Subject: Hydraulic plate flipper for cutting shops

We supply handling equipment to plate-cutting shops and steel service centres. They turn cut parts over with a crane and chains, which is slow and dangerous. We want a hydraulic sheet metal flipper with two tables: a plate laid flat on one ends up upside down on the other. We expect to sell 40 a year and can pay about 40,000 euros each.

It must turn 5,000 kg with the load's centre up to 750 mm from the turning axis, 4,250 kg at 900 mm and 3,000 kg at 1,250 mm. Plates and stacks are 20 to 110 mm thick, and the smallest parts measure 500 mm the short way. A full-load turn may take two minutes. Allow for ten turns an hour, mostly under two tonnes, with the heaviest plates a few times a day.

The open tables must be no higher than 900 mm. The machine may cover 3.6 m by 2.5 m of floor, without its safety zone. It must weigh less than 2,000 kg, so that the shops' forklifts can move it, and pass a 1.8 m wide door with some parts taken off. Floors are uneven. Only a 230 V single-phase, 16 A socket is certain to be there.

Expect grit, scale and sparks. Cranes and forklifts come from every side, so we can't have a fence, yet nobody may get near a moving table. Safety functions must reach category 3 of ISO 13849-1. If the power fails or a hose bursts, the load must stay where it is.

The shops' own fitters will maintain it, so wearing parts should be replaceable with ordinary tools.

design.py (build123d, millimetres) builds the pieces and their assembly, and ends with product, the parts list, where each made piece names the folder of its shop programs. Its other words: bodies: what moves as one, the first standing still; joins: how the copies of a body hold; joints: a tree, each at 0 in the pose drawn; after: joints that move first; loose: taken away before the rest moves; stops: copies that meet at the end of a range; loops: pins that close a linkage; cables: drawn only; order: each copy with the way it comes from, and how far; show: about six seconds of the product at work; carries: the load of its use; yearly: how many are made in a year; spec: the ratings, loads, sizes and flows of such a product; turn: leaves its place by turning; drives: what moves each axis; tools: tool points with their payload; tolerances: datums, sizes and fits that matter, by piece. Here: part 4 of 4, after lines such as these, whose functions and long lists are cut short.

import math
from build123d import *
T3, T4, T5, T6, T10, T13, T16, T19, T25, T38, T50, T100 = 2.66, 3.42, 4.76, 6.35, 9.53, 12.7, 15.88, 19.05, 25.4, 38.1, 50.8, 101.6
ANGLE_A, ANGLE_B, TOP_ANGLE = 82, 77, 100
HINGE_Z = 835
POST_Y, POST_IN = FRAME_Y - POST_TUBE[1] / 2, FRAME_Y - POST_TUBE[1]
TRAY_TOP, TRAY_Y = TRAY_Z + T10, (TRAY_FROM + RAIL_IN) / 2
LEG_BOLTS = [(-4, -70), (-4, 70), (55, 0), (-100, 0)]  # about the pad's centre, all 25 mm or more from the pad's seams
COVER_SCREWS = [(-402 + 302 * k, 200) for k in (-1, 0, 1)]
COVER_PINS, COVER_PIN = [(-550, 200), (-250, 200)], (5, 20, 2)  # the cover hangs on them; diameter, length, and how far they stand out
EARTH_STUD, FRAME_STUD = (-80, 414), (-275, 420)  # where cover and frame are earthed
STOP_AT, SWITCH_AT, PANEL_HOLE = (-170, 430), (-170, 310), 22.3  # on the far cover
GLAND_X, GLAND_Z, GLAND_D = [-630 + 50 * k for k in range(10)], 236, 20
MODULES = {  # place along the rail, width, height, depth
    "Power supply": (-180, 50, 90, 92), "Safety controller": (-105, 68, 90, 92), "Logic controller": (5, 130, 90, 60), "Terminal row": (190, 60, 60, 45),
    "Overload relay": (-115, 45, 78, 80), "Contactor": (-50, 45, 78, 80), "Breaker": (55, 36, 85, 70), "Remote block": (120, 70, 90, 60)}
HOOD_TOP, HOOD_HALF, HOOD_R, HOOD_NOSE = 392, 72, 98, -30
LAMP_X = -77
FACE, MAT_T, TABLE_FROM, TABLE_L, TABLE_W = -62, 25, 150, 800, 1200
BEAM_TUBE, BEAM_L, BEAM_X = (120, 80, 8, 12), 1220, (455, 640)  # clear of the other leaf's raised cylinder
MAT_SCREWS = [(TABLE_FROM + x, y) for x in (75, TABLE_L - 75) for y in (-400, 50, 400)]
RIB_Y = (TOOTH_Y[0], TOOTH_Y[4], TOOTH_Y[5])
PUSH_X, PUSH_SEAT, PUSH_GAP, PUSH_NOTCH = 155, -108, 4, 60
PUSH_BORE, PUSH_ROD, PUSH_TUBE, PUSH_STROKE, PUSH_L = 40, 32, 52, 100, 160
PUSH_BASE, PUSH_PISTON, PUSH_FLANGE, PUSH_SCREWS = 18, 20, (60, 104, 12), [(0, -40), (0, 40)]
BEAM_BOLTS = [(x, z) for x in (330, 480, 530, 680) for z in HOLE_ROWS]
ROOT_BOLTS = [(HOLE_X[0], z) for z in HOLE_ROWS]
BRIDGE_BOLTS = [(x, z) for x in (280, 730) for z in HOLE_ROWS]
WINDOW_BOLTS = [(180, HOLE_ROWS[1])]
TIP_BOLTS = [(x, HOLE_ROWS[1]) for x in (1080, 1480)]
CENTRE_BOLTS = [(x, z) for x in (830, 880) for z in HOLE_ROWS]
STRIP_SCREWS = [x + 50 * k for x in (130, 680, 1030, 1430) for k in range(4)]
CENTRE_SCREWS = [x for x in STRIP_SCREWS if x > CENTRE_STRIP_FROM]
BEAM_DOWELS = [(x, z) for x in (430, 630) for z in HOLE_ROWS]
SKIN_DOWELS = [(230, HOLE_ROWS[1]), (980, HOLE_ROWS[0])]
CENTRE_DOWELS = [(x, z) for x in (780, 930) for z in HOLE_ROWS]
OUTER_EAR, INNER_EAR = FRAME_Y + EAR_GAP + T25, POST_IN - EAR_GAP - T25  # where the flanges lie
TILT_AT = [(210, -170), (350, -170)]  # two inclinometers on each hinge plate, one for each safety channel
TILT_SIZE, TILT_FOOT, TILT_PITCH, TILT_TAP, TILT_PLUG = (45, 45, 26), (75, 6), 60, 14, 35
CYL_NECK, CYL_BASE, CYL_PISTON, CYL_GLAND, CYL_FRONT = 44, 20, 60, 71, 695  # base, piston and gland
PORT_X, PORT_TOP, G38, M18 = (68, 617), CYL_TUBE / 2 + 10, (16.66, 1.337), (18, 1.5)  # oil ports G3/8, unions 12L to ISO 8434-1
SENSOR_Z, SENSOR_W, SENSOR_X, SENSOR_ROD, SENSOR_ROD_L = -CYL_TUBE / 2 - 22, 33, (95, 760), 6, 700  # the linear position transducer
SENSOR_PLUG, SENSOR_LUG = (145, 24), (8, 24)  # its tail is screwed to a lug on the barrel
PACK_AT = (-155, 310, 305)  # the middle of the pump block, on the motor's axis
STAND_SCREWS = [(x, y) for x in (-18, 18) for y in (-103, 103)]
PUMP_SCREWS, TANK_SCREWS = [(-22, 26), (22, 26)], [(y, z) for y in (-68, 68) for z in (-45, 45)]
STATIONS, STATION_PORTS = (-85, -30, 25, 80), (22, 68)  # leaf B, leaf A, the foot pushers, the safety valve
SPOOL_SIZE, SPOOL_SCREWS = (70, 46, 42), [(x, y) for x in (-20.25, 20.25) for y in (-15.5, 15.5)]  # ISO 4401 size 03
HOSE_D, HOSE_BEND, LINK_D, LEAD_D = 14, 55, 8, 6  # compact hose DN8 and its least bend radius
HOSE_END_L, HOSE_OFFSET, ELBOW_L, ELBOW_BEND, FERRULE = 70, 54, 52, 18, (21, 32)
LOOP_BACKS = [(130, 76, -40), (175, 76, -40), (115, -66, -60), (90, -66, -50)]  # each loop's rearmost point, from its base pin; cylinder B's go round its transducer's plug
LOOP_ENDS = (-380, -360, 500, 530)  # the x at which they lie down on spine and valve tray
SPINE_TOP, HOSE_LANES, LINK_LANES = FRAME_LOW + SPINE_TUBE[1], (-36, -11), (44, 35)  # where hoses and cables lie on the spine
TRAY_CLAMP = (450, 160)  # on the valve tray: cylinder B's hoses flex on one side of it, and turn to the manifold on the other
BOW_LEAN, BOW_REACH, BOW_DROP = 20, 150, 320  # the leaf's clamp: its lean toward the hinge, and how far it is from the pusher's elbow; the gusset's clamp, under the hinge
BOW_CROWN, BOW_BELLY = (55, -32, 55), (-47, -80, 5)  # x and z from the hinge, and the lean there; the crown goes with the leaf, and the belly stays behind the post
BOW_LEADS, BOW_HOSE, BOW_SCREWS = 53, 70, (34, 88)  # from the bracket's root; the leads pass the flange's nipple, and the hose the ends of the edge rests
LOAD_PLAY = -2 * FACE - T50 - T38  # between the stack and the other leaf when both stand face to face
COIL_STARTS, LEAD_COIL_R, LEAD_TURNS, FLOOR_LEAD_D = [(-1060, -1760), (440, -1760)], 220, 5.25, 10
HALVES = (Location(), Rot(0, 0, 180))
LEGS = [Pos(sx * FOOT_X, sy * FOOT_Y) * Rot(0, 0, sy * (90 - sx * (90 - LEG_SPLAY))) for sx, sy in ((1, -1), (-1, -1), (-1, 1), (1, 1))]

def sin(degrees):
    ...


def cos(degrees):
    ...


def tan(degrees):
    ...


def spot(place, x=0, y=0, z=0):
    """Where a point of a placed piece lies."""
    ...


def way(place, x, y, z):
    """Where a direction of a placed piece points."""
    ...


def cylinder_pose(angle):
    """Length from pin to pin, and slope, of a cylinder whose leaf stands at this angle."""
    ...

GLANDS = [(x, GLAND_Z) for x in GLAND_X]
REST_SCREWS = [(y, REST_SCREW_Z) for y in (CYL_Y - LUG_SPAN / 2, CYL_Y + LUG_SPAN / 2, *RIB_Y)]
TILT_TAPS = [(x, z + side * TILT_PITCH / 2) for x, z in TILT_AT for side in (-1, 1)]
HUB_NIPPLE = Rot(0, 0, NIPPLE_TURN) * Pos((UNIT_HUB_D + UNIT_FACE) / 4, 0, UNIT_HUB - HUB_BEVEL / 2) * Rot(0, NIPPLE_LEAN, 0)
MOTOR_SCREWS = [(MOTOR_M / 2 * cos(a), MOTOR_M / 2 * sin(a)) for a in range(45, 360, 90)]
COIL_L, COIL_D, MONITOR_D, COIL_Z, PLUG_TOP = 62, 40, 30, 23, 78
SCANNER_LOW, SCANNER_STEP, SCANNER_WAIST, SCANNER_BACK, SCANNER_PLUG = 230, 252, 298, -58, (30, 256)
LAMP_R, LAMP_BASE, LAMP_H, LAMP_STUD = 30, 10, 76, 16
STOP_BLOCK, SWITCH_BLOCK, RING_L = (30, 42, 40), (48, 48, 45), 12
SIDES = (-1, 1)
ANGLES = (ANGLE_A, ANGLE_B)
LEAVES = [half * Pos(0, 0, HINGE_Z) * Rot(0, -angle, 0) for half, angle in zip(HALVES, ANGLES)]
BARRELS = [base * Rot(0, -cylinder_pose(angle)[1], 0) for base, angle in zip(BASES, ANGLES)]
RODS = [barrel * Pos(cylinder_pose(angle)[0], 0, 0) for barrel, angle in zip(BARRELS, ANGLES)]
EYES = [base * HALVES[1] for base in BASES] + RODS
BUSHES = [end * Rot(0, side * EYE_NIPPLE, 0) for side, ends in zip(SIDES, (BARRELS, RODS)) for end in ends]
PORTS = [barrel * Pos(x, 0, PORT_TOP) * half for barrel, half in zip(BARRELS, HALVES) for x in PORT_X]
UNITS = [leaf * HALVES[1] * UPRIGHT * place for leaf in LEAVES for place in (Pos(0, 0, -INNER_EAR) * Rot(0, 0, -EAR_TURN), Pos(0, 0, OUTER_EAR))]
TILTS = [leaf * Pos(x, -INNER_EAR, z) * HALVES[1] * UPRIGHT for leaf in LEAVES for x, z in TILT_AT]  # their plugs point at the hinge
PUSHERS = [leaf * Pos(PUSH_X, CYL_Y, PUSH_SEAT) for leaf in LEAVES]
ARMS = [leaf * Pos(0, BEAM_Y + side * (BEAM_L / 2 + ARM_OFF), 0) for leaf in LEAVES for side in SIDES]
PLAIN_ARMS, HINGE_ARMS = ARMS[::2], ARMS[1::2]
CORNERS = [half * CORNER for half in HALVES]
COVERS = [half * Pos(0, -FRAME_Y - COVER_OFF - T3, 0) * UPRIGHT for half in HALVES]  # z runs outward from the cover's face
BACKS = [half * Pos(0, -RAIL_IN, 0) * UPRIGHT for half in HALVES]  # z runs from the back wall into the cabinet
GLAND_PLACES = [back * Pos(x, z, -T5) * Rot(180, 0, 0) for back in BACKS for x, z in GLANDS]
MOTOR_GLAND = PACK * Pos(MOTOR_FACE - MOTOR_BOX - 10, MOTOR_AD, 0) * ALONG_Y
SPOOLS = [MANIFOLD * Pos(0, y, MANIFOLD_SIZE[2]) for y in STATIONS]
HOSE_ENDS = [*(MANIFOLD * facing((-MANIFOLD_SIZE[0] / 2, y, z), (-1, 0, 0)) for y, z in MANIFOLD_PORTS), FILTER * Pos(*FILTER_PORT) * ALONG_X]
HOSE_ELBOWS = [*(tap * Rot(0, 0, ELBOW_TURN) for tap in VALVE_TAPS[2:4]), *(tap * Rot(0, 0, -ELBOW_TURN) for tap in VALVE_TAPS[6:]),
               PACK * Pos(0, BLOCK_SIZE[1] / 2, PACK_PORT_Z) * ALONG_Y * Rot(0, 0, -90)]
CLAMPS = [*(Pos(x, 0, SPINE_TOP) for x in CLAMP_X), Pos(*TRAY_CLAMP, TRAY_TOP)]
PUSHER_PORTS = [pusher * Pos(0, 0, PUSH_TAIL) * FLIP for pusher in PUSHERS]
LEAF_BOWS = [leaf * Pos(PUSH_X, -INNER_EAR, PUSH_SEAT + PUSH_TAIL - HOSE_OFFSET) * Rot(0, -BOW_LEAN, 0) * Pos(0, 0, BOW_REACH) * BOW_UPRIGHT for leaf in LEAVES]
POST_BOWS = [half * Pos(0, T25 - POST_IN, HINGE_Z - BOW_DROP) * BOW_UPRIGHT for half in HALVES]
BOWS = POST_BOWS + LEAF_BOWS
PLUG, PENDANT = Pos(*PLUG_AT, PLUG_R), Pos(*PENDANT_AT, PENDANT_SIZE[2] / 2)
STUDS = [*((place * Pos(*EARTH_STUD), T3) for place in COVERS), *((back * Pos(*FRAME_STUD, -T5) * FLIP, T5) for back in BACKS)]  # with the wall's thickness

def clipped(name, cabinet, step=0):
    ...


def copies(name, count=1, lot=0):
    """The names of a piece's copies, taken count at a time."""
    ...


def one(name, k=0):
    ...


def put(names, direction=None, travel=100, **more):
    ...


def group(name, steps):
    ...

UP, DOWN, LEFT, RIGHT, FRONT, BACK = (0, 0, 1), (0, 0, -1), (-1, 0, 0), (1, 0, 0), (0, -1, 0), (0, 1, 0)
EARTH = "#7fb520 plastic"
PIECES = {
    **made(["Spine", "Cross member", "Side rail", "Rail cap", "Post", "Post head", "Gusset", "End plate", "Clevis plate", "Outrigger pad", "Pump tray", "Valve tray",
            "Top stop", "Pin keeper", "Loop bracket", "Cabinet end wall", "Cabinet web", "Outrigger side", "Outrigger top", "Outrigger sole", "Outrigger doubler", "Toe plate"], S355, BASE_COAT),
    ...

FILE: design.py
# The leaves' copies: so many of each piece on each leaf
ON_LEAF = {"Leaf beam": len(BEAM_X), "Beam end plate": 2, "Arm seat": 2, "Hinge plate": 1, "Drive lug": 2, "Leaf rib": len(RIB_Y), "Deck": 1, "Edge rest": 1, "Rest screw, thread lock": len(REST_SCREWS),
           "Pusher plate": 1, "Pusher barrel": 1, "Pusher screw, thread lock": len(PUSH_SCREWS), "Pusher adapter": 1, "Pusher elbow": 1, "Pusher nut": 1,
           "Inclinometer": len(TILT_AT), "Inclinometer screw, thread lock": len(TILT_TAPS),
           "Beam dowel": 2 * len(BEAM_DOWELS), "Skin dowel": 2 * len(SKIN_DOWELS), "Centre dowel": len(CENTRE_DOWELS),
           "Ring mat": 1, "Mat washer": len(MAT_SCREWS), "Mat screw, thread lock": len(MAT_SCREWS),
           "Bearing housing": 2, "Bearing outer ring": 2, "Bearing circlip": 2, "Bearing nipple": 2, "Bearing bolt, thread lock": 4,
           "Arm core": 2, "Bridged skin": 1, "Hinge skin": 1, "Open skin": 2, "Wear strip": 2, "Centre root skin": 1, "Centre tip skin": 1, "Centre strip": 1,
           "Arm spacer": 2 * len(TIP_BOLTS), "Tip bolt": len(TIP_BOLTS), "Root bolt": len(ROOT_BOLTS), "Bridge bolt": len(BRIDGE_BOLTS), "Strip screw": len(STRIP_SCREWS),
           "Long tip bolt": len(TIP_BOLTS), "Long root bolt": len(ROOT_BOLTS), "Long bridge bolt": len(BRIDGE_BOLTS), "Long strip screw": len(STRIP_SCREWS),
           "Centre bolt": len(CENTRE_BOLTS), "Window bolt": 2 * len(WINDOW_BOLTS), "Beam bolt": 2 * len(BEAM_BOLTS), "Strip nut": 2 * len(STRIP_SCREWS),
           "Centre strip screw": len(CENTRE_SCREWS), "Centre strip nut": len(CENTRE_SCREWS)}
ON_BARREL = {"Cylinder barrel": 1, "Counterbalance valve": 1, "Valve screw": 2, "Port elbow": 2, "Banjo bolt": 2, "Port adapter": 4, "Pipe nut": 4, "Base pipe": 1, "Gland pipe": 1,
             "Hose elbow": 2, "Swivel nut": 2, "Position transducer": 1, "Transducer screw, thread lock": 1, "Transducer saddle": 2, "Cable tie": 2}
ON_EYE = {"Eye bush": 1, "Eye nipple": 1}
ON_ROD = {"Piston rod": 1, "Rod eye": 1, "Transducer rod": 1, "Transducer nut": 1, "Transducer bracket": 1, "Bracket screw, thread lock": 2}
ON_PIN = {"Cylinder pin": 1, "Pin keeper": 1, "Pin spacer": 2, "Pin cap": 1, "Pin cap screw, thread lock": 1}
ON_BOW = {"Loop bracket": 1, "Loop clamp": 2, "Loop screw, thread lock": len(BOW_SCREWS), "Loop washer": len(BOW_SCREWS), "Loop nut": len(BOW_SCREWS)}
LOAD = [one("Thick workpiece"), one("Thin workpiece")]
LIDS, PIPE_NAMES = [one("Control cover"), one("Power cover")], ("Base pipe", "Gland pipe")


def lot(counts, k):
    return [copy for name, count in counts.items() for copy in copies(name, count, k)]


def centre_tip(k):
    """The spacers and the bolts of a centre arm's tip."""
    return copies("Arm spacer", len(TIP_BOLTS), len(ARMS) + k) + copies("Tip bolt", len(TIP_BOLTS), len(PLAIN_ARMS) + k)


def welds(first, others):
    return [[first, other, "weld"] for other in others]


def half_joins(k):
    rail, cross, post_k, shell = one("Side rail", k), one("Cross member", k), one("Post", k), one("Cabinet shell", k)
    ribs = [one("Hinge plate", k), *copies("Drive lug", 2, k), *copies("Leaf rib", len(RIB_Y), k)]
    return [
        *welds(cross, [one("Spine"), *copies("Side rail", 2), one("End plate", k), one("Gusset", k), *copies("Clevis plate", 2, 1 - k)]),
        *welds(one("End plate", k), copies("Clevis plate", 2, 1 - k)),
        *welds(rail, [one("Rail cap", 2 * k), one("Rail cap", 3 - 2 * k), post_k, one("Gusset", k), shell, one("Cabinet end wall", k), one("Cabinet web", k), *copies("Outrigger pad", 2, k)]),
        *welds(cross, [one("Outrigger pad", 2 * k), one("Outrigger pad", 3 - 2 * k)]),
        *welds(post_k, [one("Post head", k), one("Top stop", k), one("Gusset", k), shell, one("Cabinet web", k)]),
        *welds(shell, [one("Cabinet end wall", k), one("Cabinet web", k)]),
        *welds(one("Hood foot", k), copies("Hood side", 2, k)), *welds(one("Hood roof", k), [*copies("Hood side", 2, k), one("Hood visor", k)]),
        *welds(one("Cabinet rim", k), [rail, post_k, shell, one("Cabinet end wall", k)]),
        [one("Cover rib", k), LIDS[k], "weld"], [one("Cover gasket", k), LIDS[k], "glue"], *[[pin, rail, "press"] for pin in copies("Cover pin", len(COVER_PINS), k)],
        [one("Pin keeper", k), one("Clevis plate", 2 * k), "weld"], [one("Pin keeper", 2 + k), one("Drive lug", 2 * k), "weld"],
        [one("Loop bracket", k), one("Gusset", k), "weld"], [one("Loop bracket", 2 + k), one("Hinge plate", k), "weld"],
        *[join for beam in copies("Leaf beam", len(BEAM_X), k) for join in welds(beam, [*ribs, *copies("Beam end plate", 2, k), one("Deck", k)])],
        *welds(one("Deck", k), ribs), *welds(one("Pusher plate", k), copies("Drive lug", 2, k)),
        *[[one("Arm seat", n), one("Beam end plate", n), "weld"] for n in (2 * k, 2 * k + 1)],
        *[[pin, one("Arm seat", n), "press"] for n in (2 * k, 2 * k + 1) for pin in copies("Beam dowel", len(BEAM_DOWELS), n)],
        *[[pin, one("Arm core", n), "press"] for n in (2 * k, 2 * k + 1) for pin in copies("Skin dowel", len(SKIN_DOWELS), n)],
        *[[pin, one("Drive lug", 2 * k + 1), "press"] for pin in copies("Centre dowel", len(CENTRE_DOWELS), k)],
        *[[one(name, k), nut, "crimp"] for n, name in enumerate(PIPE_NAMES) for nut in copies("Pipe nut", 2, 2 * k + n)],
        *[[one("Cable tie", n), held, "tie"] for n in (2 * k, 2 * k + 1) for held in (one("Cylinder barrel", k), one("Position transducer", k), one("Transducer saddle", n))],
    ]


def leg_joins(k):
    plates = [one(name, k) for name in ("Outrigger top", "Outrigger sole", "Outrigger doubler", "Toe plate")]
    return [*(join for side in copies("Outrigger side", 2, k) for join in welds(side, plates)), *welds(plates[0], plates[2:])]


IN_CABINET = [[one(name) for name in ("Power supply", "Safety controller", "Logic controller", "Terminal row")], [one("Overload relay"), *copies("Contactor", 2), one("Breaker"), one("Remote block"), one("Terminal row", 1)]]
JOINS = [
    *half_joins(0), *half_joins(1), *(join for k in range(len(LEGS)) for join in leg_joins(k)),
    *welds(one("Pump tray"), [one("Spine"), one("Gusset", 1)]), *welds(one("Valve tray"), [one("Spine"), one("Side rail", 1)]),
    *([unit, one("DIN rail", k), "snap"] for k in (0, 1) for unit in IN_CABINET[k]),
]


def frame_steps():
    """In the jig, one mandrel holds both heads in line, and one each fork. After welding, the heads are bored to size in line and the pads are tapped."""
    steps = [put(one("Spine"))]
    for name, direction in (("Cross member", RIGHT), ("Side rail", FRONT)):
        steps += [put(one(name, k), way(half, *direction)) for k, half in enumerate(HALVES)]
    steps += [put(copies("Clevis plate", 4), UP), put(copies("Outrigger pad", 4), DOWN), put(copies("Post", 2), UP), put(copies("Gusset", 2), UP, 700), put([one("Pump tray"), one("Valve tray")], UP)]
    steps += [put(copies(name, 2), UP, 400) for name in ("Cabinet web", "Cabinet end wall", "Cabinet shell", "Post head")]
    for k, half in enumerate(HALVES):
        steps += [put([one("Top stop", k), one("Pin keeper", k), one("Loop bracket", k)], way(half, *BACK), 30), put([*copies("Rail cap", 2, k), one("End plate", k)], way(half, *RIGHT)), put(one("Cabinet rim", k), way(half, *FRONT))]
    return steps


def outrigger_steps(k):
    leg, (first, second) = LEGS[k], copies("Outrigger side", 2, k)
    return [
        group(f"outrigger {k + 1}", [put(one("Outrigger top", k)), put([one("Outrigger doubler", k), one("Toe plate", k)], DOWN), put(first, way(leg, *FRONT)), put(second, way(leg, *BACK)),
                                     put(one("Outrigger sole", k), DOWN), put(one("Levelling foot", k), DOWN, 150), put(one("Foot lock nut", k), UP)]),
        put(f"@outrigger {k + 1}", DOWN, 200), put(copies("Outrigger bolt", len(LEG_BOLTS), k), DOWN, 150)]


def hose_steps(n):
    """An adapter is screwed into a port."""
    out, elbows = way((HOSE_ELBOWS + HOSE_ENDS)[n], *UP), len(HOSE_ELBOWS)
    end = one("Hose elbow", n) if n < elbows else one("Hose end", n - elbows)
    return [put(one("Port adapter", n + 2 * min(n // 2 + 1, 2)), out, 15), put([end, one("Swivel nut", n)], out, 15)]


def hydraulic_steps():
    return [
        group("power pack", [
            put(one("Pump block")), put([one("Gear pump"), one("Pump shaft")], RIGHT, 120), put(copies("Pump screw", len(PUMP_SCREWS)), RIGHT, 120), put(one("Oil tank"), RIGHT, 220), put(copies("Tank screw", len(TANK_SCREWS)), LEFT, 20),
            put([one("Pump motor"), one("Motor cowl"), one("Motor shaft")], LEFT), *[put(one("Motor screw", n), path=[[22, 0, 0], [0, 2 * y, 0]]) for n, (y, _) in enumerate(MOTOR_SCREWS)],
            put([one("Filler cap"), one("Return filter"), one("Pressure gauge")], UP, 120), put(one("Cable gland", len(GLAND_PLACES)), BACK, 30), put(one("Pump stand"), DOWN), put(copies("Pack screw, thread lock", 2), DOWN)]),
        put("@power pack", UP, 400), put(copies("Stand screw, thread lock", len(STAND_SCREWS)), UP, 300),
        put(one("Manifold"), UP), put(copies("Manifold screw", 2), UP), *(step for n in range(len(PORTS), len(HOSE_ELBOWS + HOSE_ENDS)) for step in hose_steps(n)),
        put([*copies("Directional valve", len(STATIONS) - 1), one("Safety valve")], UP), put(copies("Spool screw", len(STATIONS) * len(SPOOL_SCREWS)), UP),
        *[put(copies(name, len(CLAMPS)), UP) for name in ("Hose clamp", "Clamp washer", "Clamp screw, thread lock")],
        *[put(copies("Loop screw, thread lock", len(BOW_SCREWS), k), path=[way(bow, 0, 0, -55), [0, 0, 200]]) for k, bow in enumerate(POST_BOWS)]]


def electric_steps(k):
    half, corner = HALVES[k], CORNERS[k]
    out, inward, lid = way(half, *FRONT), way(half, *BACK), LIDS[k]
    switches = [put([one("Emergency stop button"), one("Main switch knob")], out), put([one("Stop contact block"), one("Main switch")], inward)] if k else []
    return [
        group(f"scanner {k + 1}", [
            put(one("Hood foot", k)), put(copies("Hood side", 2, k), UP), put(one("Hood roof", k), UP), put(one("Hood visor", k), DOWN, 30),
            put([one("Lamp base", k), one("Lamp dome", k)], UP), put(one("Lamp nut", k), DOWN, 30),
            put([one("Safety scanner", k), one("Scanner window", k)], way(corner, *RIGHT), 250),
            put(copies("Scanner screw", 2, 2 * k), way(corner, *FRONT), 30), put(copies("Scanner screw", 2, 2 * k + 1), way(corner, *BACK), 30)]),
        put(f"@scanner {k + 1}", UP, 400), put(copies("Hood screw", 2, k), UP, 50),
        put(one("Earth stud", 2 + k), inward, 30), put(one("Earth washer", 2 + k), out, 30), put(one("Earth nut", 2 + k), out, 30),
        put(copies("Cable gland", len(GLANDS), k), inward, 30), put(one("DIN rail", k), out, 150), put(copies("DIN rail screw", 2, k), out, 150), put(IN_CABINET[k], out, 150),
        group(f"cover {k + 1}", [
            put(lid), put(one("Cover rib", k), inward, 30), put(one("Cover gasket", k), inward, 30), put(one("Earth stud", k), out, 30), put(one("Earth washer", k), inward, 30), put(one("Earth nut", k), inward, 30),
            put(copies("Lock barrel", 2, k), out, 50), *[put(copies(name, 2, k), inward, 30) for name in ("Lock nut", "Lock cam", "Cam screw")], *switches]),
        put(f"@cover {k + 1}", path=[[0, 0, -22], [150 * v for v in out]]), put(copies("Cover screw", len(COVER_SCREWS), k), out, 30), put(copies("Cover pin", len(COVER_PINS), k), out, 30)]


def pin_steps(n):
    eye = EYES[n]
    return [put(copies("Pin spacer", 2, n), way(BARRELS[n], *UP) if n < 2 else way(eye, *RIGHT), 75), put(one("Cylinder pin", n), way(eye, *FRONT), 190),
            put(one("Pin cap", n), way(eye, *BACK), 30), put(one("Pin cap screw, thread lock", n), way(eye, *BACK), 40)]


def cylinder_steps(k):
    barrel = BARRELS[k]
    top, under, ahead, behind = (way(barrel, *direction) for direction in (UP, DOWN, RIGHT, LEFT))
    return [
        *[group(f"pipe {2 * k + n + 1}", [put(one(name, k)), put(copies("Pipe nut", 2, 2 * k + n), BACK, 30)]) for n, name in enumerate(PIPE_NAMES)],
        group(f"cylinder {k + 1}", [
            put([*(one(name, k) for name in ("Cylinder barrel", "Piston rod", "Rod eye", "Eye bush")), one("Eye bush", 2 + k)]), *[put(one("Eye nipple", n), way(BUSHES[n], *UP), 20) for n in (k, 2 + k)],
            put(one("Counterbalance valve", k), top), put(copies("Valve screw", 2, k), top), put(copies("Port adapter", 2, 2 * k), FRONT, 15),
            put(copies("Port elbow", 2, k), top), put(copies("Banjo bolt", 2, k), top), *[put(f"@pipe {2 * k + n}", FRONT, 40) for n in (1, 2)], *hose_steps(2 * k), *hose_steps(2 * k + 1),
            put(one("Transducer bracket", k), under), put(copies("Bracket screw, thread lock", 2, k), under, 30), put(copies("Transducer saddle", 2, k), under),
            put([one("Position transducer", k), one("Transducer rod", k)], under), put(one("Transducer screw, thread lock", k), behind, 20), put(one("Transducer nut", k), ahead, 12),
            put(copies("Cable tie", 2, k), in_place="tied")]),
        put(f"@cylinder {k + 1}", way(HALVES[k], 0.5, 0, 0.87), 500), *pin_steps(k)]


def bearing_group(n):
    front = way(UNITS[n], *UP)
    return group(f"flange {n + 1}", [put(one("Bearing housing", n)), put([one("Bearing outer ring", n), one("Bearing inner ring", n)], front, 60),
                                     put(one("Bearing circlip", n), front, 30), put(one("Bearing nipple", n), way(UNITS[n] * HUB_NIPPLE, *UP), 20)])


def flange_steps(n):
    front = way(UNITS[n], *UP)
    return [put(f"@flange {n + 1}", front, 60), put(copies("Bearing bolt, thread lock", 2, n), front, 55)]


def leaf_steps(k):
    """A mandrel holds the drive lugs in line while they are welded, and the edge rest, screwed on, does so for the ribs' tapped edges. After welding, the hinge plate's seat is machined and the end plates are drilled and tapped."""
    face, back, near, far, tip = (way(LEAVES[k], *direction) for direction in (UP, DOWN, FRONT, BACK, RIGHT))
    return [
        bearing_group(2 * k),
        group(f"leaf {k + 1}", [
            put(copies("Leaf beam", len(BEAM_X), k)), put([one("Hinge plate", k), *copies("Drive lug", 2, k), *copies("Leaf rib", len(RIB_Y), k)], back, 300),
            put(one("Pin keeper", 2 + k), near, 30), put(one("Loop bracket", 2 + k), far, 30), put(one("Pusher plate", k), face), put(one("Edge rest", k), tip, 20), put(copies("Rest screw, thread lock", len(REST_SCREWS), k), tip, 60), put(one("Beam end plate", 2 * k), near), put(one("Beam end plate", 2 * k + 1), far),
            put(one("Arm seat", 2 * k), near, 30), put(one("Arm seat", 2 * k + 1), far, 30), put(one("Deck", k), face),
            put([one("Pusher barrel", k), one("Pusher plunger", k)], face, 180), put(copies("Pusher screw, thread lock", len(PUSH_SCREWS), k), face, 40),
            put(one("Pusher adapter", k), back, 15), put([one("Pusher elbow", k), one("Pusher nut", k)], back, 15),
            put(copies("Loop screw, thread lock", len(BOW_SCREWS), 2 + k), path=[way(LEAF_BOWS[k], 0, 0, -55), way(LEAF_BOWS[k], 0, 200, 0)]),
            put(one("Ring mat", k), face), put(copies("Mat washer", len(MAT_SCREWS), k), face, 30), put(copies("Mat screw, thread lock", len(MAT_SCREWS), k), face, 40),
            put(copies("Inclinometer", len(TILT_AT), k), far, 30), put(copies("Inclinometer screw, thread lock", len(TILT_TAPS), k), path=[[40 * v for v in far], [200 * v for v in back]]), *flange_steps(2 * k), put(one("Hinge spacer", 2 * k), near, 30)]),
        put(f"@leaf {k + 1}", tip, 600)]


def hinge_steps(k):
    out = way(HALVES[k], *FRONT)
    return [put(one("Hinge pin", k), out, 220), put(one("Hinge spacer", 3 - 2 * k), out, 80)]


def cap_steps(n):
    front = way(UNITS[n], *UP)
    return [put(one("Hinge cap", n), front, 40), put(one("Hinge cap screw, thread lock", n), path=[[60 * v for v in front], [0, 0, -200]])]


def arm_steps(n):
    k, hinged = divmod(n, 2)
    near, far, face = (way(LEAVES[k], *direction) for direction in (FRONT, BACK, UP))
    out, inward = (far, near) if hinged else (near, far)
    root, bridge, tip, screw = ("Long root bolt", "Long bridge bolt", "Long tip bolt", "Long strip screw") if hinged else ("Root bolt", "Bridge bolt", "Tip bolt", "Strip screw")
    return [
        *[bearing_group(n)] * hinged,
        group(f"arm {n + 1}", [
            put(one("Hinge skin" if hinged else "Bridged skin", k)), put([one("Arm core", n), *copies("Arm spacer", len(TIP_BOLTS), n)], near), put(one("Open skin", n), near),
            put([*copies(root, len(ROOT_BOLTS), k), *copies(bridge, len(BRIDGE_BOLTS), k)], near, 70), put(copies("Skin dowel", len(SKIN_DOWELS), n), near, 70),
            put([*copies("Window bolt", len(WINDOW_BOLTS), n), *copies(tip, len(TIP_BOLTS), k)], far, 70),
            put(one("Wear strip", n), face), put(copies(screw, len(STRIP_SCREWS), k), out, 80), put(copies("Strip nut", len(STRIP_SCREWS), n), inward, 30),
            *flange_steps(n) * hinged]),
        put(f"@arm {n + 1}", out, 150), put(copies("Beam bolt", len(BEAM_BOLTS), n), out, 70), put(copies("Beam dowel", len(BEAM_DOWELS), n), out, 90)]


def centre_arm_steps(k):
    near, far, face, tip = (way(LEAVES[k], *direction) for direction in (FRONT, BACK, UP, RIGHT))
    return [
        put(one("Centre root skin", k), tip, 250), put(one("Centre tip skin", k), tip, 250), put(copies("Centre bolt", len(CENTRE_BOLTS), k), near, 60), put(copies("Centre dowel", len(CENTRE_DOWELS), k), near, 60),
        put(centre_tip(k)[:len(TIP_BOLTS)], face, 120), put(centre_tip(k)[len(TIP_BOLTS):], far, 60), put(one("Centre strip", k), face, 50),
        put(copies("Centre strip screw", len(CENTRE_SCREWS), k), FRONT, 70), put(copies("Centre strip nut", len(CENTRE_SCREWS), k), BACK, 30)]


def bow_steps(n):
    """Hose and leads are laid between a clamp's halves, without twist and with their marks at its face."""
    out = way(BOWS[n], *UP)
    way_in = {"path": [[600 * v for v in out], [0, 0, 400]]} if n < len(POST_BOWS) else {"direction": out, "travel": 50}
    return [put(names, **way_in) for names in (*copies("Loop clamp", 2, n), *(copies(name, len(BOW_SCREWS), n) for name in ("Loop washer", "Loop nut")))]

ORDER = [
    *frame_steps(), *(step for k in range(len(LEGS)) for step in outrigger_steps(k)), *hydraulic_steps(), *electric_steps(0), *electric_steps(1),
    *cylinder_steps(0), *cylinder_steps(1), *leaf_steps(0), *leaf_steps(1), *hinge_steps(0), *hinge_steps(1), *arm_steps(1), *arm_steps(3),
    *(step for n in range(len(UNITS)) for step in cap_steps(n)), *pin_steps(2), *pin_steps(3), *centre_arm_steps(0), *centre_arm_steps(1), *arm_steps(0), *arm_steps(2),
    *(step for n in range(len(BOWS)) for step in bow_steps(n)),
    put([one("Mains plug"), one("Control pendant")], UP), put(LOAD[0], way(LEAVES[1], *RIGHT), 1600), put(LOAD[1], way(LEAVES[1], *RIGHT), 1600),
]


# Hoses and cables. Ties, the two-hole inserts of shared glands and the slack that lets a cover be taken off aren't drawn

def bends(body, d, corners):
    """The points of a hose or cable that lies on one body in straight runs and bends."""
    points, radius = [Vector(*corner) for corner in corners], HOSE_BEND if d == HOSE_D else 3.3 * d
    ways = [(b - a).normalized() for a, b in zip(points, points[1:])]
    marks = [(points[0], ways[0])]
    for corner, into, out in zip(points[1:], ways, ways[1:]):
        reach = radius * tan(into.get_angle(out) / 2)
        marks += [(corner - into * reach, into), (corner + out * reach, out)]
    marks.append((points[-1], ways[-1]))
    return [[body, [round(v, 2) for v in at], [round(v, 4) for v in heading]] for at, heading in marks]


def run(d, corners, finish="black rubber", start=()):
    """A hose or cable along the frame; start is its way on a cylinder or a leaf, or in a coil."""
    return {"d": d, "finish": finish, "through": [*start, *bends("frame", d, corners)]}


def terminal(name, cabinet, along=0, top=False, depth=38, step=0):
    """Where a lead meets a unit on the rail."""
    return spot(clipped(name, cabinet, step), along, MODULES[name][2] / 2 * (1 if top else -1), depth)


def entry(cabinet, gland, end, beside=0):
    """The corners from outside a cabinet, through a gland, to a terminal."""
    x, y = spot(BACKS[cabinet], GLAND_X[gland] + beside, GLAND_Z, -GLAND_LEAD)[:2]
    along = [(end[0], end[1], GLAND_Z)] if abs(end[0] - x) > 60 else []
    return [(x, y, GLAND_Z), (x, end[1], GLAND_Z), *along, end]


def jumper(d, a, b, z, finish="grey plastic"):
    return run(d, [a, (a[0], a[1], z), (b[0], b[1], z), b], finish)


def work_hose(n):
    """From a cylinder's valve down in a loop, through a clamp, and on to the manifold. The piston side's hose is the outer one, and goes to the lower port."""
    k, inner = n // 2, n in (1, 2)
    end, elbow, lane = spot(HOSE_ENDS[2 * (1 - k) + inner], 0, 0, HOSE_END_L), HOSE_ELBOWS[n], HOSE_LANES[inner]
    _, y, lies = spot(CLAMPS[-1 if k else 0], 0, lane, HOSE_D / 2)
    body, turn = f"barrel {'AB'[k]}", TRAY_CLAMP[0] - HOSE_BEND + lane if k else 300 - lane
    loop = [[body, spot(elbow, 0, ELBOW_L, HOSE_OFFSET), way(elbow, *BACK)], [body, spot(BARRELS[k], *LOOP_BACKS[n]), way(BARRELS[k], *DOWN)]]
    onward = [(TRAY_CLAMP[0] - HOSE_D, y, lies), (turn, y, end[2])] if k and not inner else [(turn, y, lies)]  # B's outer hose rises clear of the tray's edge
    return run(HOSE_D, [(LOOP_ENDS[n], y, lies), *onward, (turn, *end[1:]), end], start=loop)


def pressure_hose():
    start, end = spot(HOSE_ELBOWS[-1], 0, ELBOW_L, HOSE_OFFSET), spot(HOSE_ENDS[6], 0, 0, HOSE_END_L)
    return run(HOSE_D, [start, (60, *start[1:]), (160, start[1], end[2]), (260, start[1], end[2]), (360, *end[1:]), end])


def return_hose():
    start, end = (spot(HOSE_ENDS[n], 0, 0, HOSE_END_L) for n in (7, 8))
    return run(HOSE_D, [start, (370, *start[1:]), (290, *end[1:]), end])


def hinge_loop(k, d, lane, on_leaf):
    """From its corners on a leaf, through the leaf's clamp and over the hinge line, to the mouth of the gusset's clamp; lane is its place in the clamps."""
    body, leaf, half = f"leaf {'AB'[k]}", LEAVES[k], HALVES[k]
    (x, z, lean), (u, v, fall) = BOW_CROWN, BOW_BELLY
    crown = [body, spot(leaf, x, lane - INNER_EAR, z), way(leaf, -sin(lean), 0, cos(lean))]
    belly = ["frame", spot(half, u, lane + T25 - POST_IN, HINGE_Z + v), way(half, -sin(fall), 0, -cos(fall))]
    return [*bends(body, d, [*on_leaf, spot(LEAF_BOWS[k], lane, -T19 / 2)]), crown, belly], spot(POST_BOWS[k], lane, -T19 / 2)


def pusher_hose(k):
    """Behind the ribs to the hinge plate, through the hinge loop, and down the post; then across the base, A's over the spine and B's over the tank, and round to the manifold."""
    end = spot(HOSE_ENDS[4 + k], 0, 0, HOSE_END_L)
    loop, mouth = hinge_loop(k, HOSE_D, BOW_HOSE, [spot(PUSHER_PORTS[k], 0, ELBOW_L, HOSE_OFFSET), spot(LEAF_BOWS[k], BOW_HOSE, BOW_REACH)])
    down = [(*mouth[:2], 430), (0, 190, 430), (0, 190, end[2]), (285, 190, end[2])] if k else [(*mouth[:2], 228), (0, 165, 228), (285, 165, 222)]
    return run(HOSE_D, [mouth, *down, (285, *end[1:]), end], start=loop)


def tilt_lead(k, n, gland, beside, end):
    """Along the hinge plate, the outer sensor's over the inner one; through the hinge loop, where it is tied to the hose, and down behind the post."""
    place, lane, tip = TILTS[len(TILT_AT) * k + n], BOW_LEADS + SIDES[n] * PAIR, TILT_SIZE[0] / 2 + TILT_PLUG
    plug, over = [spot(place, tip + out, 0, TILT_SIZE[2] / 2) for out in (0, 14)], [spot(place, tip + 44, 0, lane)] * n
    loop, mouth = hinge_loop(k, LEAD_D, lane, [*plug, *over, spot(LEAF_BOWS[k], lane, 1.5 * T19)])
    way_in = entry(k, gland, end, beside)
    return run(LEAD_D, [mouth, (*mouth[:2], 450 - 8 * n), (*way_in[0][:2], 450 - 8 * n), *way_in], start=loop)


def floor_lead(n, end, corners):
    """From its plug or pendant, down through the turns of its coil, and across the floor."""
    (x, y), r, quarters = COIL_STARTS[n], LEAD_COIL_R, round(4 * LEAD_TURNS)
    coil = [["frame", [round(x + r - r * cos(90 * q), 2), round(y - r * sin(90 * q), 2), round(FLOOR_LEAD_D * (0.5 + 0.26 * q), 2)], [round(-sin(90 * q)), round(cos(90 * q)), 0]] for q in range(quarters, 0, -1)]
    return run(FLOOR_LEAD_D, [(x, y, FLOOR_LEAD_D / 2), *corners], start=[["frame", spot(end), way(end, *LEFT)], *coil])


def sensor_lead(k, end):
    barrel, half = BARRELS[k], HALVES[k]
    return run(LEAD_D, [spot(half, -658, -260, 260), spot(half, -658, -400, GLAND_Z), *entry(k, 0, end)],
               start=[[f"barrel {'AB'[k]}", spot(barrel, SENSOR_PLUG[0], -SENSOR_W / 2 - SENSOR_PLUG[1], SENSOR_Z), way(barrel, *FRONT)]])


def coil_lead(station, end, gland, beside, along, depth):
    plug, corners = spot(SPOOLS[station], end * (SPOOL_SIZE[0] + COIL_L) / 2, 0, PLUG_TOP), entry(1, gland, terminal("Remote block", 1, along, depth=depth), beside)
    high = plug[2] + 45 - 8 * station + 12 * (end + 1)
    return run(LEAD_D, [plug, (*plug[:2], high), (*corners[0][:2], high), *corners])


def corner_leads(k, onward, scanner_end, lamp_end):
    """Scanner and lamp leads leave by the hood's open back, and go on side by side."""
    corner = CORNERS[k]
    scanner = [spot(corner, SCANNER_BACK - SCANNER_PLUG[0], 0, SCANNER_PLUG[1]), spot(corner, -245, 0, SCANNER_PLUG[1]), spot(corner, -245, 0, 200)]
    lamp = [spot(corner, LAMP_X, 0, HOOD_TOP - LAMP_STUD), spot(corner, LAMP_X, 0, 285), spot(corner, -255, 0, 268), spot(corner, -255, 0, 207)]
    return [run(LEAD_D, [*scanner, *onward, *scanner_end]), run(LEAD_D, [*lamp, *((x, y, z + 7) for x, y, z in onward), *lamp_end])]


def link(near, far, n):
    """From cabinet to cabinet, along the top of the spine."""
    lane = 12 * n
    x0, x1, y, z = near[0][0], 254 + lane, LINK_LANES[n], SPINE_TOP + LINK_D / 2
    return run(LINK_D, [*near[::-1], (x0, -400, z), (x0, y, z), (x1, y, z), (x1, 420 - lane, TRAY_TOP + 5), (far[0][0], 420 - lane, TRAY_TOP + 5), *far])


def earth_lead(k, end):
    stud = spot(COVERS[k], *EARTH_STUD, -16)
    bend = spot(COVERS[k], *EARTH_STUD, -COVER_GAP)
    return run(3, [stud, bend, (end[0], bend[1], bend[2]), end], EARTH)


def frame_earth(k):
    end = terminal("Terminal row", k, top=True, depth=25)
    return run(3, [spot(STUDS[2 + k][0], 0, 0, -16), spot(BACKS[k], *FRAME_STUD, 25), end], EARTH)


GLAND_LEAD, COVER_GAP, JUMP_HIGH, JUMP_LOW, PAIR = 80, 85, 400, 252, LEAD_D / 2 + 0.2
SWITCH_IN, SWITCH_OUT = (spot(COVERS[1] * Pos(*SWITCH_AT), 0, end * SWITCH_BLOCK[1] / 2, -T3 - RING_L - 20) for end in SIDES)
STOP_OUT = spot(COVERS[1] * Pos(*STOP_AT), -STOP_BLOCK[0] / 2, 0, -T3 - RING_L - 20)
MOTOR_OUT = spot(MOTOR_GLAND, 0, 0, -10)
MAINS_IN, PENDANT_IN, STOP_IN = entry(1, 7, terminal("Terminal row", 1, -15, depth=36)), entry(0, 5, terminal("Safety controller", 0, -5, depth=58)), terminal("Remote block", 1, 15, True)

# Oil, 18 l/min to 60 bar and 6 l/min above: tank, strainer, pump, relief valve at 195 bar, pressure hose, the manifold's P gallery, a proportional valve, work hose,
#   counterbalance valve, pipe, cylinder; back by the other pipe and hose, the T gallery, the return hose and the filter. At rest the safety valve joins P to T; at work
#   the compensator lets what the valves don't take back to T, 8 bar over the load. The tank's heat allows about 12 turns an hour at full load.
#   The third proportional valve feeds leaf A's foot pusher from its port A, and leaf B's from B; at rest it lets both springs push the oil back to T.
# Mains, 230 V 16 A from the plug: terminal row, main switch, breaker, two contactors in series, overload relay, pump motor (13 A, 3 x 2.5 mm2).
#   Behind the breaker, the power link feeds the near cabinet's terminal row and power supply. Earth goes from each terminal row to a stud on the frame and one on the cover.
#   The plug is the isolator, as EN 60204-1 allows to 16 A, and the pendant has the operator's stop; the cover's switch and button serve the fitter.
#   The fields reach 1.8 m beyond the plates of the load chart, to ISO 13855: 3.9 m from the middle along the hinge, and 4.2 m across it. Both leads reach 9 m from the middle.
# 24 V 10 A from the power supply, which limits its current: both controllers, and through them scanners (0.3 A each), lamps, pendant, sensors, and by the bus link the remote block.
# Safety controller inputs, two channels each: both scanners, the pendant's stop and enable, and leaf A's angle from its two inclinometers.
# Remote block inputs: leaf B's two inclinometers and its transducer, the cabinet's stop button, the safety valve's spool monitor, both contactors' mirror contacts, the overload contact.
# Safe outputs, at the remote block: both contactor coils and the safety valve (1.3 A). A stop opens the contactors and drops the valves; the counterbalance valves hold the leaves.
#   So does a leaf whose two inclinometers differ by 3 degrees, or that breaks the rules for the angles; monitor and mirror contacts must be at rest before a start.
#   The transducers only meter the cylinders' speed: near upright a degree is 1 mm of stroke, less than the leaf springs under load.
# End plates and posts shade a wedge along each side from the scanners; nobody gets there without crossing a field, and after that the pendant must start it again.
# Logic controller: both lamps and leaf A's transducer on its own terminals; it has the angles from the safety controller, and sets the six proportional coils (1.3 A each, two at a time) through the remote block.
CABLES = [
    *(work_hose(n) for n in range(4)), pressure_hose(), return_hose(), pusher_hose(0), pusher_hose(1),
    floor_lead(0, PLUG, [(-1060, -1600, 5), (-975, -1404, 5), (-789, -1009, 5), (-564, -602, 5), (-300, -150, 5), (MAINS_IN[0][0], 380, 5), (*MAINS_IN[0][:2], 5), *MAINS_IN]),
    floor_lead(1, PENDANT, [(440, -1650, 5), (411, -1396, 5), (356, -846, 5), (362, -375, 5), (250, -250, 5), (PENDANT_IN[0][0], -380, 5), (*PENDANT_IN[0][:2], 5), *PENDANT_IN]),
    run(10, [MOTOR_OUT, (MOTOR_OUT[0], 520, MOTOR_OUT[2]), (-200, 520, 200), (100, 455, 200), (240, 455, 310), (580, 480, 310), *entry(1, 1, terminal("Overload relay", 1))]),
    link(entry(0, 1, terminal("Terminal row", 0, depth=14)), entry(1, 5, terminal("Breaker", 1, 8)), 0),
    link(entry(0, 3, terminal("Safety controller", 0, 20, depth=45)), entry(1, 6, terminal("Remote block", 1, 28)), 1),
    sensor_lead(0, terminal("Logic controller", 0, -55, depth=28)), sensor_lead(1, terminal("Remote block", 1, -28, depth=26)),
    tilt_lead(0, 0, 9, 0, terminal("Safety controller", 0, 8, depth=18)), tilt_lead(0, 1, 8, 0, terminal("Safety controller", 0, -28, depth=50)),
    tilt_lead(1, 0, 9, -PAIR, terminal("Remote block", 1, 20, depth=18)), tilt_lead(1, 1, 9, PAIR, terminal("Remote block", 1, 28, depth=25)),
    coil_lead(2, 1, 2, -PAIR, -28, 40), coil_lead(1, 1, 2, PAIR, -16, 28), coil_lead(0, 1, 3, -PAIR, -16, 40),
    coil_lead(2, -1, 3, PAIR, -4, 28), coil_lead(1, -1, 4, -PAIR, -4, 40), coil_lead(0, -1, 4, PAIR, 8, 28),
    coil_lead(3, 1, 8, -PAIR, 8, 40), coil_lead(3, -1, 8, PAIR, 20, 30),
    *corner_leads(0, [(400, -528, 170), (-200, -528, 170)], entry(0, 6, terminal("Safety controller", 0, -20, depth=26)), entry(0, 7, terminal("Logic controller", 0, 55, depth=34))),
    *corner_leads(1, [(-660, 330, 205), (-660, -380, 205)], entry(0, 2, terminal("Safety controller", 0, 28)), entry(0, 4, terminal("Logic controller", 0, 30))),
    jumper(6, SWITCH_OUT, terminal("Breaker", 1, top=True), JUMP_HIGH), jumper(6, terminal("Breaker", 1, -8, depth=48), terminal("Contactor", 1, depth=48, step=1), JUMP_LOW),
    jumper(6, terminal("Contactor", 1, top=True, step=1), terminal("Contactor", 1, top=True), JUMP_HIGH), jumper(6, terminal("Contactor", 1, depth=48), terminal("Overload relay", 1, 14, depth=52), JUMP_LOW),
    *(jumper(4, terminal("Remote block", 1, -15 + 8 * n, True, 12 + 6 * n), end, JUMP_HIGH + 8 * n)
      for n, end in enumerate([terminal("Contactor", 1, 12, True, 12, 1), terminal("Contactor", 1, 12, True, 18), terminal("Overload relay", 1, 12, True, 24)])),
    *(jumper(4, terminal("Remote block", 1, -28 + 6 * n, True, 32 + 8 * n), terminal("Contactor", 1, -12, True, 46 + 6 * n, 1 - n), JUMP_HIGH - 14 + 6 * n) for n in (0, 1)),  # mirror contacts
    run(4, [STOP_OUT, (STOP_IN[0], STOP_IN[1], STOP_OUT[2]), STOP_IN], "grey plastic"),
    *(jumper(4, terminal("Power supply", 0, 15 - 12 * n, True, 38 - 10 * n), terminal(name, 0, top=True, depth=38 - 10 * n), JUMP_HIGH) for n, name in enumerate(("Safety controller", "Logic controller"))),
    jumper(4, terminal("Safety controller", 0, 20, True), terminal("Logic controller", 0, -40, True), JUMP_HIGH),
    jumper(6, terminal("Terminal row", 1, 15, depth=30), SWITCH_IN, JUMP_LOW),
    jumper(6, terminal("Terminal row", 0, -20, True, 14), terminal("Power supply", 0, -18, True, 14), JUMP_HIGH + 10),
    *(earth_lead(k, terminal("Terminal row", k, 20, True, 30)) for k in (0, 1)), frame_earth(0), frame_earth(1),
]


def leaf_joints(k):
    name, angle, half, barrel = "AB"[k], ANGLES[k], HALVES[k], BARRELS[k]
    (flat, low), (drawn, slope), (top, high) = (cylinder_pose(a) for a in (0, angle, TOP_ANGLE))
    return [
        {"name": f"leaf {name}", "type": "hinge", "on": "frame", "moves": f"leaf {name}", "at": [0, 0, HINGE_Z], "axis": way(half, *FRONT), "range": [-angle, TOP_ANGLE - angle]},
        {"name": f"swing {name}", "type": "hinge", "on": "frame", "moves": f"barrel {name}", "at": spot(barrel), "axis": way(half, *FRONT), "range": [round(low - slope - 1, 1), round(high - slope + 1, 1)]},
        {"name": f"stroke {name}", "type": "slide", "on": f"barrel {name}", "moves": f"rod {name}", "at": spot(barrel, CYL_FRONT), "axis": way(barrel, *RIGHT), "range": [round(flat - drawn, 2), round(top - drawn, 2)]},
        {"name": f"pusher {name}", "type": "slide", "on": f"leaf {name}", "moves": f"plunger {name}", "at": spot(PUSHERS[k]), "axis": way(PUSHERS[k], *UP), "range": [0, PUSH_STROKE]},
    ]


def leaves(a, b):
    return {"leaf A": a - ANGLE_A, "leaf B": b - ANGLE_B}


def handed(a, b):
    """The leaves at these angles, with the stack on leaf A."""
    return {**leaves(a, b), "workpiece.turn": 180 - a - b, "workpiece.slide": LOAD_PLAY}


FLAT, OVER, SHORT, CRANE_LIFT = leaves(0, 0), 95, 85, 3000  # the leaves' angles at a hand-over
# Parts under 400 mm from foot to top don't tip over, and are turned by hand or magnet
PAYLOAD, LOAD_CENTRE = 5000, 750

product = {
    "name": "Hydraulic sheet metal flipper",
    "yearly": 40,
    "pieces": PIECES,
    "bodies": {
        "frame": [one("Spine")],
        "leaf A": lot(ON_LEAF, 0) + centre_tip(0) + lot(ON_PIN, 2) + lot(ON_BOW, 2),
        "leaf B": lot(ON_LEAF, 1) + centre_tip(1) + lot(ON_PIN, 3) + lot(ON_BOW, 3),
        "barrel A": lot(ON_BARREL, 0) + lot(ON_EYE, 0), "barrel B": lot(ON_BARREL, 1) + lot(ON_EYE, 1),
        "rod A": lot(ON_ROD, 0) + lot(ON_EYE, 2), "rod B": lot(ON_ROD, 1) + lot(ON_EYE, 3),
        "plunger A": [one("Pusher plunger", 0)], "plunger B": [one("Pusher plunger", 1)],
        "rotor": [one("Motor shaft"), one("Pump shaft")],
        "workpiece": LOAD,
    },
    "joins": JOINS,
    # The leaves meet beyond face to face, so the sum of their angles is kept to 180 degrees, and neither rises past 60 until the other is there. The loaded leaf stops
    # at 85, the empty one closes on it at 95, and both swing over together, so that the plate has only the gap to cross. The giving leaf's pusher then slides the foot
    # across the ledges to the other table and draws back, and that leaf stays up until the other is flat. The top stops are met only if a leaf overruns.
    "joints": [*leaf_joints(0), *leaf_joints(1),
               # The motor runs at one speed, and is no axis of the controller
               {"name": "pump", "type": "hinge", "on": "frame", "moves": "rotor", "at": list(PACK_AT), "axis": list(RIGHT)},
               # The stack has no joint: it lies on a leaf, tips over to the other, and a crane lifts it off
               {"name": "workpiece", "type": "turn-slide", "on": "leaf B", "moves": "workpiece", "at": spot(LEAVES[1], 0, 0, -LOAD_PLAY), "axis": way(LEAVES[1], *UP), "about": list(BACK),
                "range": {"slide": [0, CRANE_LIFT], "turn": [0, 180]}, "loose": True, "after": {**FLAT, "workpiece.slide": LOAD_PLAY}}],
    "stops": [{"joint": f"leaf {name}", "at": -ANGLES[k], "between": [one("Open skin", 2 * k), one("End plate", k)]} for k, name in enumerate("AB")]
             + [{"joint": f"leaf {name}", "at": TOP_ANGLE - ANGLES[k], "between": [one("Hinge plate", k), one("Top stop", k)]} for k, name in enumerate("AB")]
             + [{"joint": f"pusher {name}", "at": end, "between": [one("Pusher plunger", k), one("Pusher barrel", k)]} for k, name in enumerate("AB") for end in (0, PUSH_STROKE)],
    "loops": [{"between": [f"rod {name}", f"leaf {name}"], "at": spot(rod), "axis": list(BACK)} for name, rod in zip("AB", RODS)],
    # 150 and 170 bar on 64 cm2 give 95 and 108 kN. Torques are those of the flat leaf, on a lever of 462 mm; it is 310 at 45 degrees, 83 at 90, 56 at 95 and 29 at 100,
    # and the load's moment falls with it. The loads of the chart ask 148 bar at the piston, 170 at the pump with seals, bearings, back pressure and compensator,
    # and 185 with a test load of 110 %. The valves meter the oil by the lever: 5 degrees a second take 15 l/min flat and 2.8 at 90, and the last 5 degrees are crept
    # at 2 a second, on 0.9. Over 60 bar the pump gives 2 degrees a second flat. The brake is the counterbalance valve on the barrel
    "drives": [{"joint": f"leaf {name}", "by": [one("Cylinder barrel", k), one("Piston rod", k)], "rated": 44000, "peak": 50000, "speed": 5, "brake": True} for k, name in enumerate("AB")]
              # The foot of a 5000 kg plate slides at 15 kN; 160 and 180 bar on 12.6 cm2 give 20 and 22.5 kN
              + [{"joint": f"pusher {name}", "by": [one("Pusher barrel", k), one("Pusher plunger", k)], "rated": 20000, "peak": 22500, "speed": 40} for k, name in enumerate("AB")],
    "tools": [{"on": one("Ring mat", k), "at": spot(leaf, LOAD_CENTRE, 0, FACE), "payload_kg": PAYLOAD} for k, leaf in enumerate(LEAVES)],
    "carries": [{"on": [one("Edge rest", 1)], "newtons": round(9.81 * PAYLOAD)}],
    # The dowel holes are reamed through their plates at assembly, with the arm set level and bolted tight
    "tolerances": {"together": [["Arm core", "Arm seat"], ["Arm core", "Beam end plate"], ["Arm seat", "Beam end plate"], ["Arm core", "Bridged skin"], ["Arm core", "Hinge skin"],
                                ["Drive lug", "Centre root skin"], ["Drive lug", "Centre tip skin"], ["Centre root skin", "Centre tip skin"]],
                   **{name: {"features": [{"at": [0, 0, T25 / 2], "size": "H8", "ra": 1.6}]} for name in ("Hinge plate", "Hinge skin")},
                   "Post head": {"features": [{"at": [0, 0, T100 / 2], "size": "H7", "ra": 1.6}]}},
    "order": ORDER,
    "cables": CABLES,
    "show": [
        {"move": {**leaves(OVER, SHORT), "pump": 360}, "seconds": 0.4},
        {"move": {**leaves(SHORT, OVER), "pump": 720}, "seconds": 0.4},
        {"move": {"pusher B": PUSH_GAP}, "seconds": 0.1},
        {"move": {"pusher B": PUSH_GAP + LOAD_PLAY, "workpiece.slide": LOAD_PLAY, "pump": 900}, "seconds": 0.25},
        {"move": {"pusher B": 0}, "seconds": 0.15},
        {"move": {**handed(0, OVER), "pump": 1800}, "seconds": 1},
        {"move": {**handed(0, 0), "pump": 2700}, "seconds": 1},
        {"move": {**handed(SHORT, SHORT), "pump": 4140}, "seconds": 1.4},
        {"move": {**handed(SHORT, OVER), "pump": 4320}, "seconds": 0.3},
        {"move": {**handed(OVER, SHORT), "pump": 4680}, "seconds": 0.4},
        {"move": {"pusher A": PUSH_GAP}, "seconds": 0.1},
        {"move": {"pusher A": PUSH_GAP + LOAD_PLAY, "workpiece.slide": 0, "pump": 4860}, "seconds": 0.25},
        {"move": {"pusher A": 0}, "seconds": 0.15},
        {"move": {**leaves(*ANGLES), "pump": 5040}, "seconds": 0.4},
    ],
    "spec": {"grams": 1450000, "volts": 230, "watts": 2200,
             "flows": [{"of": "oil", "bar": 195, "in": spot(HOSE_ELBOWS[0], 0, ELBOW_L - 3, HOSE_OFFSET), "out": spot(BARRELS[0], PORT_X[0] + 100), "bore": 5}]},
}
